We keep being asked for a retractable badge reel by offices, hospitals and event organisers. You wear it on a pocket or belt, pull your ID card to the reader, let go, and it goes back by itself. Every customer wants their own logo on the front, at least 20 mm across, but I want one stock reel underneath, so a new logo needs no new tooling. Plan on 500,000 a year at no more than 45 cents each, assembled.

The card is the ordinary ID-1 size, 85.6 x 54 x 0.76 mm, with the usual 13 x 3 mm slot punched in it. People must be able to change cards without tools. A card with its extras weighs up to 20 g and has to hang right up against the reel, not sag. Give me at least 600 mm of travel, and the hand shouldn't feel more than 1.2 N anywhere on the way. The body can be up to 38 mm across, and the whole thing up to 18 mm deep including whatever holds it to the clothes. Keep it under 95 mm from the top of the reel to the bottom of whatever holds the card, and under 20 g without the card.

It should hold on anything from a 1 mm pocket hem to a 3.5 mm belt. People catch these on door handles, so it must still work after a 20 N snatch at full stretch, in any direction. Reckon on 20 pulls a working day for two years, say 10,000 pulls, with sweat and the odd shower.

**Design reasoning**

**What the spring may pull**

1. **The window for the pull.** A 20 g badge plus about 2 g of hanging parts weighs 0.22 N. I estimate friction at 10% in the coils, 9% at the axle and 24% where the cord leaves the case straight down, still to be tested. At rest the cord therefore needs 0.22 / (0.90 × 0.91 × 0.76) = 0.35 N. Drawn out, the hand's 1.2 N allows 1.2 / (1.10 × 1.09 × 1.24) = 0.81 N. The 20 N snatch must never reach the spring.

**Fitting 600 mm of cord into a flat case**

2. **The spring sits inside the spool.** The alternative is a groove beside the spring.
   - Two wraps wide, that groove (1.6 mm) and its flange (1 mm) add 2.6 mm to a 15.4 mm reel. That makes 18.0 mm and leaves nothing for tolerance.
   - One wrap wide, the cord piles up like tape and its radius falls from about 13 to 7.5 mm over 600 mm. The same spring then pulls about 1.4 N before friction.

3. **A large drum with two layers.** The groove floor is 24 mm across and holds five 0.6 mm wraps in each of two layers, at a mean diameter of 25.2 mm. The spool turns 8.6 times and pays out 8.6 × π × 25.2 = 680 mm. The flanges are 27.4 mm across in a room of about 28.1 mm. That leaves 0.35 mm a side, less than the cord, so a wrap can't slip off.

4. **A spiral spring of 0.1 × 5 mm stainless 301, 1.05 m long.**
   - Torque is 6.2 N mm at rest and 10.4 N mm drawn out. That gives 6.2 / 12.9 = 0.48 N and 10.4 / 12.3 = 0.85 N at the cord. The second figure is slightly over the window; I set it there to keep margin for lifting, but it can't stay.
   - Peak stress is 10.4 / (5 × 0.1² / 6) = 1,250 MPa, in strip of 1,900 MPa.
   - Packed on the 6 mm post, the strip makes about 35 turns. It rests at 23 and the cord adds 8.6, so about 3.5 stay spare. The cord's knot takes the snatch, not the spring's hooks.

**One screw for case and clip**

5. **ABS shells.** They hold about 3.8 cm³, or 4 g. In die-cast zinc they would weigh 25 g. Even at half the wall, zinc brings the reel to about 24 g, over the limit.

6. **The front shell carries the post.** The post is axle, spring anchor and screw boss in one. The spool runs on its root, so a cord load bends it over only about 1 mm. The spring's slot lies on one side of the axis and the 1.6 mm pilot hole on the other, with 1 mm of plastic between them.

7. **A single 2 × 6 mm screw passes clip and back shell into the post.** Snap arms or a weld would also close the case, but the clip would still need its own fastening. At 45 cents, one screw for both jobs wins. The post stops 0.05 mm short of the back shell, so the seam closes first. A lip centres the shells, and a block at the port stops them turning.

**Where the cord and the cloth rub**

8. **A brass grommet at the port.** Ten thousand pulls over an ABS edge would let the cord saw a groove. The grommet's mouth has a 0.6 mm radius and stands 0.4 mm out of the neck, so a cord pulled sideways touches metal only.

9. **A spring steel clip, 13 × 0.5 mm.** A moulded ABS tongue 22 mm long loses both ways. At 2 mm thick, a 3.5 mm belt strains it 2.2% all day; at 1 mm thick it grips with only about 2 N. The steel clip has a 4.0 mm throat and a 4.2 mm mouth. It is folded 3° further than it sits, so it also presses on thin cloth. The short leg and screw head lie in a 1 mm deep seat, so a hem slides past them up to the fold. The width is set by a 20 N snatch straight out from the wearer, where the cord pulls 31 mm below the fold. At 10 mm wide the fold would see 1,490 MPa and take a set. At 13 mm it sees 20 × 31 / 0.542 = 1,140 MPa, and the strip beside the driver's hole 20 × 18.6 / 0.358 = 1,040 MPa. The hole's edge raises that about 1.45 times, to some 1,500 MPa, so the long leg has to get wider there; the model still shows it at 13 mm. The strip is C75S, hardened after folding to a yield strength of at least 1,400 MPa. Folded hard, it would keep stresses in the fold that let a snatch open it much sooner.

**Holding the card**

10. **Strap, link and stopper.** A clear PVC strap 12 mm wide passes the 13 mm slot and shuts with a press stud. Flap, stud and post stack to 2.9 mm in the 3 mm slot. A 1.4 mm wire link joins the strap's eyelet to the stopper, which hides the cord's knot and butts on the neck. The length adds up to 33.2 mm of case and neck, 19.5 mm to the eyelet and 31.2 mm of strap.

11. **The logo is a printed PET disc, 23.5 mm across.** It goes on last, in a 24 mm recess behind a raised rim. Printing the case itself would tie finished shells to one customer.

**Making half a million**

- **Shells:** injection moulded ABS without undercuts, with the neck split at the seam. The front is gated at the seam in the side wall, the back in a dimple under the clip.
- **Spool:** moulded acetal, with two slides for groove and cord hole. Its gate is sunk so that the vestige can't scrape the front shell.
- **Stopper:** moulded ABS, parted along its axis so the ribs draw.
- **Spring:** slit strip, formed and coiled.
- **Clip:** pierced, blanked and folded from soft strip, hardened and tempered, then plated with 20 µm of nickel against sweat and baked.
- **Grommet:** cold headed, pierced and nickel plated.
- **Link:** bent on a wire former and barrel plated.
- **Strap and face disc:** cut with steel-rule dies.
- **Bought:** braided nylon cord, eyelet, four-part press stud, screw.

**Putting it together**

1. Set eyelet and press stud in the flat strap.
2. Knot the cord in the spool, wind it on, and put in the spring.
3. Put the spool on the front shell's post, with the spring's inner end in the slot.
4. Thread grommet and stopper, and knot the cord.
5. Give the spool its preload turns and lay the grommet in the port.
6. Add back shell and clip, and drive the screw through the hole in the clip's long leg.
7. Pass the link through the eyelet and squeeze it shut on the stopper.
8. Stick on the face disc and try one full pull.

**Check against the brief**

- Logo of 20 mm on one stock reel: met, 23.5 mm.
- Cost of 45 cents: not costed. The shared screw, plain two-part shells and die-cut strap serve it.
- Card change without tools: to be tested on real cards, since the flap has only 0.1 mm to spare in the slot.
- 20 g badge held up: 0.30 N left after friction against 0.22 N, an estimate to be tested.
- Travel of 600 mm: met, 680 mm.
- Hand force of 1.2 N: missed, about 1.3 N at the very end of a pull straight down, and more when the cord bends sideways over the grommet. Before release the spring needs a thinner strip, whose pull rises less over the 8.6 turns. Its thickness and preload have to be worked out from the friction measured with the cord bent sideways, and may take some of the margin for lifting.
- Body of 38 mm: met, 32 mm, or 33.2 mm over the neck.
- Depth of 18 mm: met off the clothes, 15.4 mm over the clip; on a 3.5 mm belt the clip's tip swings out to about 20 mm. Whether the limit counts there too is a question for the buyer, still open.
- Length of 95 mm: met, 83.9 mm.
- Mass of 20 g: met, about 15 g.
- 1 mm hem to 3.5 mm belt: the throat takes both. Grip, estimated at 8 N on the hem, is to be tested.
- 20 N snatch: to be tested. Straight out from the wearer the clip's fold sees 1,140 MPa, in strip that yields at 1,400 MPa or more, but the edge of the driver's hole sees about 1,500 MPa until the leg is widened. In other directions the link holds, with 10 × 3.2 / 0.27 = 120 MPa in wire that yields at 235 MPa; the rest of the load path is to be tested.
- 10,000 pulls, sweat and showers: to be tested.

The model doesn't have the thinner spring or the clip's wider long leg yet: it still shows 0.1 mm strip and a leg of 13 mm.

Trade-offs I accept: a spool that needs preload turns; a sharp corner inside the spool; and a link that has to be opened and squeezed shut in assembly.

Not settled is the pocket for the spool's knot, only 1.2 mm deep. If a tied knot stands out of it against the spring, knot or pocket must change.

design.py (build123d, millimetres) builds the pieces and their assembly, and ends with product, the parts list, where each made piece names the folder of its shop programs. Its other words: bodies: what moves as one, the first standing still; joins: how the copies of a body hold; joints: a tree, each at 0 in the pose drawn; flexible: thin and springy; stops: copies that meet at the end of a range; couples: gears, screws, belts and cables; springs: their two ends; cables: drawn only; order: each copy with the way it comes from, and how far; show: about six seconds of the product at work; stands: false if it is held, hung or bolted down; mounted: what a wall, door or bench holds; slack: loose by nature, but captive; in_place: wound, tied or threaded where it sits; limbs: a latch, tab or flap that bends as part of its piece; carries: the load of its use; yearly: how many are made in a year; spec: the ratings, loads, sizes and flows of such a product.

FILE: design.py
from math import cos, pi, radians, sin

from build123d import *


# Case: its axis is Z, the face looks along +Z, the port along -Y, and the seam lies at Z = 0
CASE_D, FACE_D, EDGE_R = 32, 28.5, 1  # a rounded rim stands round the flat face
NECK_D, NECK_END, NECK_R = 6, 17.2, 0.3
INSERT_D, RECESS_D = 23.5, 24
RIM_H, INSERT_T, RECESS_H = 0.6, 0.25, 0.3
SHELL_H, FLOOR, ROOM_D = 5.4, 3.4, 28.2
DRAFT, ROOT_R, PLAY, FIT = 1, 0.3, 0.1, 0.3  # lip and grommet have PLAY, the clip has FIT
LIP_D, LIP_H = 30, 1
THRUST_D, RING_W, END_FLOAT = 26, 1, 0.3  # rings that the spool runs between
DIMPLE_AT, DIMPLE_MOUTH, DIMPLE_FLOOR, DIMPLE_DEEP = -5.4, 2.8, 1.6, 0.6  # the back shell's gate lies sunk under the clip

# Post of the front shell: the spool's axle. The screw lies above its axis, the spring's slot below
POST_D, POST_DRAFT, POST_SHORT, BORE_D = 6, 0.7, 0.05, 6.2  # it is a little short, so that the screw shuts the seam first
SLOT_W, SLOT_AT, SLOT_END, SLOT_LIP_R = 1, 1.3, 1, 0.3
SCREW_AT, PILOT_D = 1, 1.6

# Port grommet: its nose stands out of the neck, so that a cord pulled sideways runs on metal only
GROMMET_D, GROMMET_BORE, GROMMET_MOUTH, GROMMET_EDGE, NOSE = 2.8, 1.2, 0.6, 0.15, 0.4
COLLAR_D, COLLAR_L = 3.8, 0.8
GROMMET_L = NECK_END + NOSE - ROOM_D / 2
GROMMET_AT = (ROOM_D + GROMMET_L) / 2

# Spool and cord: two layers of wraps pay out 680 mm. The spool is open toward the back shell
SPOOL_D, SPOOL_W, FLANGE, DRUM_D, BARREL_D = 27.4, 6, 1, 24, 20
CORD_D, CORD_HOLE, WRAPS, LAYERS, TURNS = 0.6, 1, 5, 2, 8
CORD_LEAVES = 30  # degrees before the port
KNOT_D, KNOT_L, POCKET_W, POCKET_DEEP = 2, 1.1, 2.4, 1.2
SPOOL_GATE_MOUTH, SPOOL_GATE_FLOOR, SPOOL_GATE_DEEP = 2, 1.2, 0.4  # the spool's gate lies sunk, so that its vestige clears the front shell
SPOOL_GATE_AT = -(BARREL_D + DRUM_D) / 4
SPRING_LEAD = 55  # degrees from the post's slot to the start of the coils, and to the spool's gap
WIND = 360 * TURNS + 270 - SPRING_LEAD  # until the cord's hole faces the port
GROOVE_W = SPOOL_W - 2 * FLANGE
WRAP_D = DRUM_D + LAYERS * CORD_D
STROKE = radians(WIND) * WRAP_D / 2

# Spiral spring, as it sits with its preload. It pulls 0.48 N at rest and 0.85 N drawn out;
# after the friction of coils, post and grommet 0.30 N is left to lift badge and strap, which weigh 0.22 N
STRIP_T, STRIP_W, SPRING_STRAIN = 0.1, 5, 0.0065  # drawn right out: 1250 MPa in spring strip of 1900 (1.4310 +C1900, EN 10151)
COIL_IN, COIL_OUT, COIL_TURNS, COIL_PITCH = 3.1, (BARREL_D - STRIP_T) / 2, 22, 0.23
HOOK_R, HOOK_TAIL, HOOK_RELIEF, HOOK_GAP = 0.55, 16, 20, 10  # the tail, its relief and the gap in the spool's wall in degrees
FINGER = 2 * HOOK_R - STRIP_T  # the end of the spool's wall, which lies in the hook
COIL_PACK = COIL_OUT - COIL_TURNS * COIL_PITCH
COILS = [COIL_IN, (COIL_IN + COIL_PACK) / 2]  # the radius of each half turn: one round the post, one outward, then the pack
COILS += [COIL_PACK + COIL_PITCH * (k + 0.5) / 2 for k in range(2 * COIL_TURNS)]
SPRING_START = (-SLOT_END / 2, (COIL_IN - HOOK_R) * sin(radians(SPRING_LEAD)) - HOOK_R)
SPRING_PATH = [SLOT_END / 2 + (COIL_IN - HOOK_R) * cos(radians(SPRING_LEAD)), (90 + SPRING_LEAD, HOOK_R),
               *[(180, r) for r in COILS], (-180, HOOK_R), (-HOOK_TAIL, COIL_OUT + 2 * HOOK_R)]

# Belt clip, for belts to 4 thick. Its short leg and the head of the screw that shuts the case lie sunk in the back
SCREW_D, SCREW_L, SCREW_PITCH, SCREW_HOLE, HEAD_D, HEAD_H, POINT_L = 2, 6, 0.6, 2.2, 4, 0.5, 0.4
CLIP_W, CLIP_T, CLIP_R = 13, 0.5, 2.5  # the radius is at mid-thickness; a 20 N snatch straight out puts 1140 MPa on the fold
CLIP_FOOT, CLIP_TOP, CLIP_TIP, CLIP_CORNER, DRIVER_HOLE = 3.5, 10, 6.5, 2, 4.4
CLIP_KINK, CLIP_FLARE, CLIP_PRELOAD = 45, 35, 3  # degrees
SEAT_DEEP = CLIP_T + HEAD_H
CLIP_RAMP = (2 * CLIP_R * cos(radians(CLIP_KINK)) - SEAT_DEEP) / sin(radians(CLIP_KINK))
CLIP_PATH = [CLIP_FOOT + CLIP_TOP, (-180, CLIP_R), CLIP_TOP + CLIP_FOOT, (-CLIP_KINK, CLIP_R), CLIP_RAMP, (CLIP_KINK + CLIP_FLARE, CLIP_R), CLIP_TIP]

# Stopper: its origin is the ball's centre
BALL_D, STOPPER_TOP, STEM_D, VALLEY_R = 7, 6.5, 5.4, 0.15
STOPPER_RIBS = [(6.7, 5.3, 1), (6.7, 3.7, 1), (5.8, 2.5, 0.5)]  # diameter, height, radius
CROSS_HOLE, CROSS_MOUTH = 2.2, 4.4
KNOT_BORE, KNOT_SEAT = 2.6, 4.5
CUP_D, CUP_DEEP = 3.6, NOSE + PLAY  # a cup in its top takes the grommet's nose

# Link: a wire triangle that hangs on its open side
WIRE_D, LINK_TURN = 1.4, -8
LINK_HALF, LINK_GAP, LINK_R, APEX_R, LINK_SLANT = 3, 0.4, 2.4, 2, 26
LINK_LEG = (LINK_HALF + (LINK_R - APEX_R) * cos(radians(LINK_SLANT))) / sin(radians(LINK_SLANT))
LINK_DROP = LINK_R + APEX_R + (LINK_R - APEX_R) * sin(radians(LINK_SLANT)) + LINK_LEG * cos(radians(LINK_SLANT))
LINK_SIDE = [LINK_HALF - LINK_GAP / 2, (-90 - LINK_SLANT, LINK_R), LINK_LEG]
LINK_PATH = [*LINK_SIDE, (2 * LINK_SLANT - 180, APEX_R), *LINK_SIDE[::-1]]

# Eyelet and press stud
EYELET_RIM, EYELET_BORE, EYELET_DOME = 6.5, 4, 0.5
SNAP_D, SNAP_BORE, SNAP_HEAD, SNAP_RIM, SNAP_SLOTS, SNAP_SLOT = 8.2, 3.5, 2.8, 0.9, 6, 0.4
SNAP_BASE, SNAP_SHEET, SOCKET_H, STUD_H, STUD_NECK, RIVET_D = 8, 0.3, 1.2, 1.7, 2.2, 1.6
EYELET_PUNCH, SNAP_PUNCH, POST_PUNCH = 4.4, 4, 3

# Strap: its origin is the eyelet's centre. Flap, stud and post pass the 13 x 3 slot of an ID-1 card (ISO 7810)
STRAP_W, STRAP_L, STRAP_TOP, STRAP_CORNER, SNAP_AT, FLAP_END = 12, 35.5, 4.3, 0.6, 15.2, 6
STRAP_T, FOLD_R, SWAY_R, LOOP_SLANT = 0.6, 2, 4, 15  # the radii are at mid-thickness
SHUT = STRAP_T + SOCKET_H + SNAP_SHEET  # from the front layer to the flap, middle to middle
FOLD_AT = STRAP_L - STRAP_TOP - FOLD_R - STRAP_T / 2
LOOP_SIDE = (2 * FOLD_R - SHUT - (FOLD_R + SWAY_R) * (1 - cos(radians(LOOP_SLANT)))) / sin(radians(LOOP_SLANT))
LOOP_L = (FOLD_R + SWAY_R) * sin(radians(LOOP_SLANT)) + LOOP_SIDE * cos(radians(LOOP_SLANT))
STRAP_PATH = [STRAP_TOP + FOLD_AT, (180 + LOOP_SLANT, FOLD_R), LOOP_SIDE, (-LOOP_SLANT, SWAY_R), FOLD_AT - LOOP_L - FLAP_END]

# Heights as it hangs
EYELET_Z = STRAP_L - STRAP_TOP
APEX_Z = EYELET_Z + (EYELET_BORE - WIRE_D) / 2 - PLAY
PIVOT_Z = APEX_Z + LINK_DROP
BALL_Z = PIVOT_Z + (CROSS_HOLE - WIRE_D - PLAY) / 2
PORT_Z = BALL_Z + STOPPER_TOP
CASE_Z = PORT_Z + NECK_END

UP = (Align.CENTER, Align.CENTER, Align.MIN)
DOWN = (Align.CENTER, Align.CENTER, Align.MAX)


def centre_line(start, heading, path):
    """A line of straights (length) and bends (degrees to the left, radius)."""
    at, way = Vector(start), Vector(heading)
    with BuildLine(mode=Mode.PRIVATE) as line:
        for step in path:
            edge = JernArc(at, way, step[1], step[0]) if isinstance(step, tuple) else Line(at, at + way * step)
            at, way = edge @ 1, edge % 1
    return line.wire()


def shell_cup():
    """The cup that both shells start from, open toward +Z, with its half of the neck."""
    with BuildPart() as cup:
        with BuildSketch():
            Circle(CASE_D / 2)
        extrude(amount=-SHELL_H, taper=DRAFT)
        fillet(cup.edges().group_by(Axis.Z)[0], EDGE_R)
        with BuildSketch(Plane.XZ.offset(NECK_END)):
            Circle(NECK_D / 2)
            split(bisect_by=Plane.XZ)
        extrude(amount=ROOM_D / 2 - NECK_END)
        fillet(cup.edges().group_by(Axis.Y)[0].filter_by(GeomType.CIRCLE), NECK_R)
        with BuildSketch():
            Circle(ROOM_D / 2)
        extrude(amount=-FLOOR, taper=DRAFT, mode=Mode.SUBTRACT)
        fillet(cup.edges().filter_by_position(Axis.Z, -FLOOR, -FLOOR), ROOT_R)
        with BuildSketch(Plane.XY.offset(-FLOOR)):  # thrust ring
            Circle(THRUST_D / 2)
            Circle(THRUST_D / 2 - RING_W, mode=Mode.SUBTRACT)
        extrude(amount=FLOOR - (SPOOL_W + END_FLOAT) / 2)
        with Locations(Plane.XZ.offset(GROMMET_AT)):  # the grommet's seat
            Cylinder((GROMMET_D + PLAY) / 2, 2 * GROMMET_L, mode=Mode.SUBTRACT)
            Cylinder((COLLAR_D + PLAY) / 2, COLLAR_L + PLAY, mode=Mode.SUBTRACT)
    return cup.part


def make_back_shell():
    with BuildPart() as back:
        add(shell_cup())
        with BuildSketch():  # rebate for the lip; what stays at the port keys the shells against turning
            Circle((LIP_D + PLAY) / 2)
            with Locations((0, -LIP_D / 2)):
                Rectangle(NECK_D, NECK_D, mode=Mode.SUBTRACT)
        extrude(amount=-LIP_H - FIT, mode=Mode.SUBTRACT)
        with BuildSketch(Plane.XY.offset(-SHELL_H)):  # the clip's seat, whose sides keep it from turning
            with Locations((0, SCREW_AT - CLIP_FOOT - FIT)):
                RectangleRounded(CLIP_W + FIT, CLIP_FOOT + CLIP_TOP + CLIP_R + FIT, 2 * ROOT_R, align=(Align.CENTER, Align.MIN))
        extrude(amount=SEAT_DEEP, mode=Mode.SUBTRACT)
        with Locations((0, SCREW_AT)):
            Hole(SCREW_HOLE / 2)
        with Locations((0, DIMPLE_AT, -SHELL_H)):  # the gate's dimple
            Cone(DIMPLE_MOUTH / 2, DIMPLE_FLOOR / 2, DIMPLE_DEEP, align=UP, mode=Mode.SUBTRACT)
    return back.part


def make_front_shell():
    floor = Plane((0, 0, FLOOR), x_dir=(1, 0, 0), z_dir=(0, 0, -1))
    with BuildPart() as front:
        add(shell_cup(), rotation=(0, 180, 0))
        with Locations((0, 0, SHELL_H)):
            CounterBoreHole(RECESS_D / 2, FACE_D / 2, RIM_H, RIM_H + RECESS_H)
        fillet(front.edges().group_by(Axis.Z)[-1].sort_by(SortBy.RADIUS)[0], RIM_H - PLAY)
        with BuildSketch():  # the lip centres the shells; it is broken at the port
            Circle(LIP_D / 2)
            Circle(ROOM_D / 2, mode=Mode.SUBTRACT)
            with Locations((0, -LIP_D / 2)):
                Rectangle(NECK_D + PLAY, NECK_D, mode=Mode.SUBTRACT)
        extrude(amount=-LIP_H)
        with BuildSketch(floor):  # the post; the spool runs on its root
            Circle(POST_D / 2)
        extrude(amount=2 * FLOOR - POST_SHORT, taper=POST_DRAFT)
        fillet(front.edges(Select.LAST).group_by(Axis.Z)[-1], ROOT_R)
        with BuildSketch(floor.offset(FLOOR - GROOVE_W / 2)):  # the spring's inner end hooks round the slot's outer lip
            with Locations((POST_D / 2 - SLOT_END, SLOT_AT)):
                SlotOverall(POST_D, SLOT_W)
        extrude(amount=2 * FLOOR, taper=-DRAFT / 2, mode=Mode.SUBTRACT)
        fillet(front.edges(Select.LAST).filter_by(lambda edge: edge.length > GROOVE_W and edge.center().X > 0).sort_by(Axis.Y)[0], SLOT_LIP_R)
        with Locations((0, SCREW_AT, FLOOR)):
            Cylinder(PILOT_D / 2, 2 * FLOOR, align=DOWN, mode=Mode.SUBTRACT)
    return front.part


def make_face_insert():
    with BuildPart() as insert:
        Cylinder(INSERT_D / 2, INSERT_T, align=UP)
    return insert.part


def make_spool():
    floor, ray = Plane.XY.offset(-GROOVE_W / 2), Vector(SPOOL_D, 0)
    with BuildPart() as spool:
        with BuildSketch(Plane.XZ):
            Rectangle(SPOOL_D / 2, SPOOL_W, align=(Align.MIN, Align.CENTER))
            with Locations((DRUM_D / 2, 0)):  # the cord's groove
                RectangleRounded(DRUM_D, GROOVE_W, ROOT_R, align=(Align.MIN, Align.CENTER), mode=Mode.SUBTRACT)
        revolve(axis=Axis.Z)
        with BuildSketch(floor):  # the spring's room and the knot's pocket
            Circle(BARREL_D / 2)
            with Locations((-BARREL_D / 2, 0)):
                RectangleRounded(2 * POCKET_DEEP, POCKET_W, ROOT_R)
        extrude(amount=SPOOL_W, mode=Mode.SUBTRACT)
        with BuildSketch(floor):  # the spring's hook passes a gap in the wall, and its tail lies in a relief outside
            Polygon((0, 0), ray.rotate(Axis.Z, -HOOK_RELIEF), ray, align=None)
            Circle(BARREL_D / 2 + FINGER, mode=Mode.SUBTRACT)
            Polygon((0, 0), ray, ray.rotate(Axis.Z, HOOK_GAP), align=None)
            Circle(DRUM_D / 2 + ROOT_R, mode=Mode.INTERSECT)
            with Locations(((BARREL_D + FINGER) / 2, 0)):
                Circle(FINGER / 2, mode=Mode.SUBTRACT)
        extrude(amount=SPOOL_W, mode=Mode.SUBTRACT)
        Hole(BORE_D / 2)
        with Locations(Plane.YZ):
            Cylinder(CORD_HOLE / 2, SPOOL_D, align=DOWN, mode=Mode.SUBTRACT)
        with Locations((0, SPOOL_GATE_AT, -SPOOL_W / 2)):  # the gate's dimple, at the foot of the wall
            Cone(SPOOL_GATE_MOUTH / 2, SPOOL_GATE_FLOOR / 2, SPOOL_GATE_DEEP, align=UP, mode=Mode.SUBTRACT)
    return spool.part


def make_spiral_spring():
    line = centre_line(SPRING_START, (1, 0), SPRING_PATH)
    with BuildPart() as spring:
        with BuildSketch(Plane(SPRING_START, x_dir=(0, 1, 0), z_dir=(1, 0, 0))):
            Rectangle(STRIP_T, STRIP_W)
        sweep(path=line)
    return spring.part


def make_cord():
    # The wraps in the groove as one ring, and the end that is knotted inside the spool's wall
    with BuildPart() as cord:
        with BuildSketch(Plane.XZ), Locations((WRAP_D / 2, 0)):
            RectangleRounded(LAYERS * CORD_D, WRAPS * CORD_D, CORD_D / 2)
        revolve(axis=Axis.Z)
        with Locations(Plane.YZ.offset(-BARREL_D / 2 - POCKET_DEEP)):
            Cylinder(CORD_D / 2, (WRAP_D - BARREL_D) / 2 - POCKET_DEEP, align=DOWN)
            Cylinder(KNOT_D / 2, KNOT_L, align=UP)
    return cord.part


def make_cord_knot():
    with BuildPart() as knot:
        Cylinder(KNOT_D / 2, 2 * KNOT_L, align=DOWN)
        fillet(knot.edges().filter_by(GeomType.CIRCLE), CORD_D / 2)
    return knot.part


def make_port_grommet():
    with BuildPart() as grommet:
        Cylinder(GROMMET_D / 2, GROMMET_L)
        fillet(grommet.edges().filter_by(GeomType.CIRCLE), GROMMET_EDGE)
        Cylinder(COLLAR_D / 2, COLLAR_L)
        Hole(GROMMET_BORE / 2)
        fillet(grommet.edges(Select.LAST).filter_by(GeomType.CIRCLE), GROMMET_MOUTH)
    return grommet.part


def make_belt_clip():
    """The origin lies on the screw's axis, at mid-thickness of the short leg."""
    line = Plane.YZ * centre_line((-CLIP_FOOT, 0), (1, 0), CLIP_PATH)
    with BuildPart() as clip:
        with BuildSketch(Plane.XZ.offset(CLIP_FOOT)):
            Rectangle(CLIP_W, CLIP_T)
        sweep(path=line)
        for end in clip.faces().filter_by(lambda face: abs(face.area - CLIP_W * CLIP_T) < 0.01):
            fillet(end.edges().sort_by(SortBy.LENGTH)[:2], CLIP_CORNER)
        Cylinder(SCREW_HOLE / 2, 2 * CLIP_T, mode=Mode.SUBTRACT)
        with Locations((0, 0, -2 * CLIP_R)):  # screw and driver pass through the long leg
            Cylinder(DRIVER_HOLE / 2, 2 * CLIP_T, mode=Mode.SUBTRACT)
    return clip.part


def make_screw():
    with BuildPart() as screw:
        Cylinder(HEAD_D / 2, HEAD_H, align=UP)
        fillet(screw.edges().group_by(Axis.Z)[-1], HEAD_H - PLAY)
        Cylinder(SCREW_D / 2, SCREW_L, align=DOWN)
        chamfer(screw.edges().group_by(Axis.Z)[0], POINT_L)
        with BuildSketch(Plane.XZ), Locations((0, HEAD_H)):  # cross recess
            Trapezoid(SCREW_D, 2 * HEAD_H, 55, align=(Align.CENTER, Align.MIN), rotation=180)
        wing = extrude(amount=SCREW_D / 8, both=True, mode=Mode.SUBTRACT)
        add(wing, rotation=(0, 0, 90), mode=Mode.SUBTRACT)
    return screw.part


def make_stopper():
    with BuildPart() as stopper:
        with BuildSketch(Plane.XZ) as outline:
            Circle(BALL_D / 2)
            Rectangle(STEM_D, STOPPER_TOP, align=(Align.CENTER, Align.MIN))
            for d, height, radius in STOPPER_RIBS:
                with Locations((0, height)):
                    SlotOverall(d, 2 * radius)
            split(bisect_by=Plane.YZ)
            fillet(outline.vertices().filter_by(lambda v: v.X > 0 and 0 < v.Y < STOPPER_RIBS[0][1]), VALLEY_R)
        revolve(axis=Axis.Z)
        with Locations((0, 0, STOPPER_TOP)):
            CounterBoreHole(CORD_HOLE / 2, CUP_D / 2, CUP_DEEP)
        with Locations((0, 0, KNOT_SEAT)):
            Cylinder(KNOT_BORE / 2, 2 * BALL_D, align=DOWN, mode=Mode.SUBTRACT)
        with Locations(Plane.XZ.offset(BALL_D / 2), Plane.ZX.offset(BALL_D / 2)):
            CounterSinkHole(CROSS_HOLE / 2, CROSS_MOUTH / 2, BALL_D / 2)
    return stopper.part


def make_link():
    line = Plane.YZ * centre_line((LINK_GAP / 2, 0), (1, 0), LINK_PATH)
    with BuildPart() as link:
        with BuildSketch(Plane.ZX.offset(LINK_GAP / 2)):
            Circle(WIRE_D / 2)
        sweep(path=line)
    return link.part


def make_strap():
    line = Plane.YZ * centre_line((STRAP_TOP, 0), (-1, 0), STRAP_PATH)
    with BuildPart() as strap:
        with BuildSketch(Plane.XZ.offset(-STRAP_TOP)):
            Rectangle(STRAP_W, STRAP_T)
        sweep(path=line)
        fillet(strap.edges().filter_by(Axis.Z).filter_by_position(Axis.Y, -SNAP_AT, STRAP_L), STRAP_CORNER)
        for d, y, z in (EYELET_PUNCH, 0, 0), (SNAP_PUNCH, -SNAP_AT, 0), (POST_PUNCH, -SNAP_AT, -SHUT):
            with Locations((0, y, z)):
                Cylinder(d / 2, 2 * STRAP_T, mode=Mode.SUBTRACT)
    return strap.part


def make_eyelet():
    with BuildPart() as eyelet:
        with BuildSketch(Plane.XZ):
            with Locations(((EYELET_RIM + EYELET_BORE) / 4, 0)):
                SlotOverall(STRAP_T + 2 * EYELET_DOME, (EYELET_RIM - EYELET_BORE) / 2, rotation=90)
            with Locations((EYELET_PUNCH / 2, 0)):
                Rectangle(EYELET_RIM, STRAP_T, align=(Align.MIN, Align.CENTER), mode=Mode.SUBTRACT)
        revolve(axis=Axis.Z)
    return eyelet.part


def make_snap_ring():
    """The open cap, with two rolled beads; it lies on Z = 0, and its tube is rolled over inside the socket."""
    with BuildPart() as ring:
        with BuildSketch(Plane.XZ):
            with Locations(((SNAP_D - SNAP_RIM) / 2, SNAP_SHEET), ((SNAP_BORE + SNAP_RIM) / 2 - PLAY, SNAP_SHEET)):
                Circle(SNAP_RIM / 2)
            Rectangle((SNAP_D - SNAP_RIM) / 2, SNAP_SHEET, align=Align.MIN)
            split(bisect_by=Plane.ZX)
            Rectangle(SNAP_PUNCH / 2, STRAP_T + SNAP_SHEET, align=(Align.MIN, Align.MAX))
            with Locations((0, -STRAP_T - SNAP_SHEET)):
                Rectangle(SNAP_PUNCH / 2 + SNAP_SHEET, SNAP_SHEET, align=(Align.MIN, Align.MAX))
        revolve(axis=Axis.Z)
        Hole(SNAP_BORE / 2)
        with BuildSketch(), PolarLocations(0, SNAP_SLOTS):
            SlotArc(CenterArc((0, 0), (SNAP_D + SNAP_BORE) / 4, 90 / SNAP_SLOTS, 180 / SNAP_SLOTS), SNAP_SLOT)
        extrude(amount=SNAP_RIM, mode=Mode.SUBTRACT)
    return ring.part


def make_snap_socket():
    # The spring in its mouth, which closes behind the stud's head, is the bought unit's inside
    with BuildPart() as socket:
        Cylinder(SNAP_BASE / 2, SOCKET_H, align=DOWN)
        fillet(socket.edges().filter_by(GeomType.CIRCLE), SNAP_SHEET)
        CounterBoreHole(SNAP_HEAD / 2 + PLAY, SNAP_PUNCH / 2, SNAP_SHEET)
        with Locations((0, 0, -SNAP_SHEET)):
            Cylinder(SNAP_PUNCH / 2 + 2 * SNAP_SHEET, SOCKET_H - 2 * SNAP_SHEET, align=DOWN, mode=Mode.SUBTRACT)
    return socket.part


def make_snap_stud():
    with BuildPart() as stud:
        with Locations((0, 0, SNAP_SHEET + STUD_H)):
            Cylinder(SNAP_HEAD / 2, STUD_H - SNAP_SHEET, align=DOWN)
        fillet(stud.edges().group_by(Axis.Z)[-1], SNAP_RIM)
        fillet(stud.edges().group_by(Axis.Z)[0], SNAP_SHEET - PLAY)
        Cylinder(STUD_NECK / 2, STUD_H / 2, align=UP)
        Cylinder(SNAP_BASE / 2, SNAP_SHEET, align=UP)
        Cylinder(RIVET_D / 2, SOCKET_H, align=UP, mode=Mode.SUBTRACT)
    return stud.part

def make_snap_post():
    with BuildPart() as post:
        Cylinder(SNAP_BASE / 2, SNAP_SHEET, align=DOWN)
        fillet(post.edges().group_by(Axis.Z)[0], SNAP_SHEET - PLAY)
        Cylinder(POST_PUNCH / 2, STRAP_T, align=UP)
        Cylinder(RIVET_D / 2, STRAP_T + SOCKET_H, align=UP)
    return post.part

if __name__ == "__main__":
    case = Location((0, 0, CASE_Z), (90, 0, 0))
    behind = case * Rot(180, 0, 0)
    wound = behind * Rot(0, 0, SPRING_LEAD)
    seat = case * Pos(0, SCREW_AT, SEAT_DEEP - SHELL_H)
    ball = Location((0, 0, BALL_Z), (0, 0, LINK_TURN))
    eye = Location((0, 0, EYELET_Z), (90, 0, 0))
    snap = eye * Pos(0, -SNAP_AT)
    assembly = Compound(children=[
        case * make_back_shell(),  # Back shell-1
        case * make_front_shell(),  # Front shell-1
        case * Pos(0, 0, SHELL_H - RIM_H - RECESS_H) * make_face_insert(),  # Face insert-1
        wound * make_spool(),  # Spool-1
        wound * make_cord(),  # Cord-1
        behind * Pos(0, 0, (STRIP_W - GROOVE_W) / 2) * make_spiral_spring(),  # Spiral spring-1
        Pos(0, 0, CASE_Z - GROMMET_AT) * make_port_grommet(),  # Port grommet-1
        seat * Pos(0, 0, -CLIP_T / 2) * make_belt_clip(),  # Belt clip-1
        seat * Location((0, 0, -CLIP_T), (180, 0, 0)) * make_screw(),  # Screw-1
        ball * make_stopper(),  # Stopper-1
        ball * Pos(0, 0, KNOT_SEAT) * make_cord_knot(),  # Cord knot-1
        ball * Pos(0, 0, PIVOT_Z - BALL_Z) * make_link(),  # Link-1
        eye * make_strap(),  # Strap-1
        eye * make_eyelet(),  # Eyelet-1
        snap * Pos(0, 0, STRAP_T / 2) * make_snap_ring(),  # Snap ring-1
        snap * Pos(0, 0, -STRAP_T / 2) * make_snap_socket(),  # Snap socket-1
        snap * Pos(0, 0, STRAP_T / 2 - SHUT) * make_snap_stud(),  # Snap stud-1
        snap * Pos(0, 0, -STRAP_T / 2 - SHUT) * make_snap_post(),  # Snap post-1
    ])

FRONT, BACK = [0, -1, 0], [0, 1, 0]
CORD = {"bought": "braided nylon cord 0.6 x 750", "material": "nylon", "finish": "black fabric"}
SNAP = {"bought": "press stud 8 mm, open ring, four parts, brass, for sheet 0.5-0.8 mm", "material": "brass", "finish": "nickel"}
product = {
    "name": "Retractable badge reel",
    "yearly": 500000,
    "pieces": {
        "Back shell": {"folder": "back_shell", "material": "ABS", "finish": "#2e2e30 plastic"},
        "Front shell": {"folder": "front_shell", "material": "ABS", "finish": "#2e2e30 plastic"},
        "Face insert": {"folder": "face_insert", "material": "PET", "finish": "#8a3cc8 plastic"},
        "Spool": {"folder": "spool", "material": "acetal (POM)", "finish": "white plastic"},
        "Spiral spring": {"folder": "spiral_spring", "material": "stainless spring steel 301", "finish": "stainless steel", "flexible": True},
        "Port grommet": {"folder": "port_grommet", "material": "brass C260", "finish": "nickel"},
        "Belt clip": {"folder": "belt_clip", "material": "spring steel C75S", "finish": "nickel", "flexible": True},  # its long leg springs open 4 mm and has no joint
        "Stopper": {"folder": "stopper", "material": "ABS", "finish": "#2e2e30 plastic"},
        "Link": {"folder": "link", "material": "mild steel S235", "finish": "nickel"},
        "Strap": {"folder": "strap", "material": "PVC", "finish": "clear", "flexible": True},
        "Screw": {"bought": f"wafer-head tapping screw for plastics {SCREW_D} x {SCREW_L}, head {HEAD_D} x {HEAD_H}, cross recess", "material": "steel", "finish": "nickel", "grams": 0.15,
                  "threads": [{"male": True, "d": SCREW_D, "pitch": -SCREW_PITCH, "from": [0, 0, 0], "to": [0, 0, -SCREW_L]}]},
        "Cord": {**CORD, "grams": 0.2},
        "Cord knot": {**CORD, "bought": "end knot of the braided nylon cord", "grams": 0.01},  # tied in the one cord, not bought apart
        "Eyelet": {"bought": "eyelet 4 mm, rim 6.5, brass", "material": "brass", "finish": "nickel", "grams": 0.13},
        "Snap ring": {**SNAP, "grams": 0.2},
        "Snap socket": {**SNAP, "grams": 0.25},
        "Snap stud": {**SNAP, "grams": 0.2},
        "Snap post": {**SNAP, "grams": 0.2},
    },
    "bodies": {
        "case": ["Back shell-1"],
        "spool": ["Spool-1", "Cord-1"],
        "stopper": ["Stopper-1", "Cord knot-1"],
        "link": ["Link-1"],
        "strap": ["Strap-1", "Eyelet-1", "Snap ring-1", "Snap socket-1", "Snap stud-1", "Snap post-1"],
    },
    "joins": [
        ["Face insert-1", "Front shell-1", "glue"],
        ["Cord-1", "Spool-1", "linked"],  # knotted behind the spool's wall and wound on
        ["Eyelet-1", "Strap-1", "crimp"],
        ["Snap ring-1", "Strap-1", "crimp"],
        ["Snap post-1", "Strap-1", "crimp"],
        ["Snap post-1", "Snap stud-1", "stake"],  # the post's end spreads inside the stud's head and is drawn plain
        ["Snap ring-1", "Snap socket-1", "stake"],
    ],
    "joints": [
        {"name": "wind", "type": "hinge", "on": "case", "moves": "spool", "at": [0, 0, CASE_Z], "axis": BACK, "range": [0, WIND]},
        {"name": "pull", "type": "cord", "on": "case", "moves": "stopper", "at": [0, 0, PORT_Z], "axis": [0, 0, -1], "range": [0, STROKE]},
        {"name": "swing", "type": "hinge", "on": "stopper", "moves": "link", "at": [0, 0, PIVOT_Z], "axis": Vector(BACK).rotate(Axis.Z, LINK_TURN), "slack": True},
        {"name": "dangle", "type": "ball", "on": "link", "moves": "strap", "at": [0, 0, APEX_Z], "axis": [0, 0, -1], "slack": True},
    ],
    "springs": [{"copy": "Spiral spring-1", "from": ["case", [SPRING_START[0], 0, CASE_Z - SPRING_START[1]]],
                 "to": ["spool", Vector(COIL_OUT + 2 * HOOK_R, 0, 0).rotate(Axis.Y, SPRING_LEAD - HOOK_TAIL) + Vector(0, 0, CASE_Z)]}],
    "couples": [{"follows": "pull", "drive": "wind", "ratio": pi * WRAP_D / 360, "drum": "Spool-1"}],
    # The stopper butts on both halves of the neck; the far stop is the taut cord on its knot in the empty spool
    "stops": [{"joint": "pull", "at": 0, "between": ["Stopper-1", "Back shell-1"]}],
    "limbs": [{"name": "flap", "of": "Strap-1", "box": [[-STRAP_W, -STRAP_L, -3 * FOLD_R], [STRAP_W, 0, -FOLD_R / 2]],
               "at": [0, FOLD_R / 2, EYELET_Z - FOLD_AT - FOLD_R * cos(radians(30))], "axis": [-1, 0, 0], "range": [0, 180], "with": ["Snap stud-1", "Snap post-1"]}],
    # The free length of Cord-1; it starts where it leaves the wraps, a place that stands still in the case
    "cables": [{"d": CORD_D, "finish": "black fabric", "through": [
        ["case", [WRAP_D / 2 * sin(radians(CORD_LEAVES)), 0, CASE_Z - WRAP_D / 2 * cos(radians(CORD_LEAVES))], [-cos(radians(CORD_LEAVES)), 0, -sin(radians(CORD_LEAVES))]],
        ["case", [0, 0, CASE_Z - GROMMET_AT], [0, 0, -1]],
        ["case", [0, 0, PORT_Z], [0, 0, -1]],
        ["stopper", [0, 0, BALL_Z + KNOT_SEAT], [0, 0, -1]]]}],
    "order": [
        {"put": ["Front shell-1"]},
        {"group": "wound spool", "steps": [{"put": ["Spool-1"]}, {"put": ["Cord-1"], "in_place": "wound"}, {"put": ["Spiral spring-1"], "from": BACK, "travel": 10}]},
        {"put": ["@wound spool"], "from": BACK, "travel": 15},
        # Grommet and stopper are threaded and knotted first, and the spool is given its preload turns before the grommet is laid in
        {"put": ["Port grommet-1"], "from": BACK, "travel": 10},
        {"put": ["Stopper-1"], "from": [0, 0, -1], "travel": 10},
        {"put": ["Cord knot-1"], "from": [0, 0, -1], "travel": 12},
        {"put": ["Back shell-1"], "from": BACK, "travel": 15},
        {"put": ["Belt clip-1"], "from": BACK, "travel": 10},
        {"put": ["Screw-1"], "from": BACK, "travel": 15},
        {"group": "badge strap", "steps": [
            {"put": ["Strap-1"]},
            # Eyelet and both pairs of the stud are set from both sides while the strap lies flat
            {"put": ["Eyelet-1"], "from": FRONT, "travel": 8},
            {"put": ["Snap ring-1", "Snap socket-1", "Snap stud-1", "Snap post-1"], "from": FRONT, "travel": 10}]},
        {"put": ["@badge strap"], "from": [0, 0, -1], "travel": 10},
        {"put": ["Link-1"], "in_place": "opened"},
        {"put": ["Face insert-1"], "from": FRONT, "travel": 10},
    ],
    "show": [
        {"move": {"flap": 90}, "seconds": 0.8},
        {"move": {"flap": 0}, "seconds": 0.7},
        {"move": {"wind": 720}, "seconds": 2},
        {"move": {"swing": 20, "dangle.tilt": 10}, "seconds": 0.7},
        {"move": {"swing": 0, "dangle.tilt": 0}, "seconds": 0.7},
        {"move": {"wind": 0}, "seconds": 1.1},
    ],
    "stands": False,
    "mounted": ["Belt clip-1"],  # hooked over a pocket or belt, which it grips
    "carries": [{"on": ["Strap-1"], "newtons": 0.2}],  # a badge of 20 g
    # 20 N is the pull at the far stop; the spring lifts the badge with strap, link and stopper
    "spec": {"size": [CASE_D, None, 84], "grams": 15, "loads": [{"on": "Link-1", "newtons": 20, "way": [0, 0, -1], "at": [0, 0, APEX_Z]}],
             "work": [{"drive": "wind", "by": "spring", "out": "pull", "travel": STROKE, "newtons": 0.22}]},
}
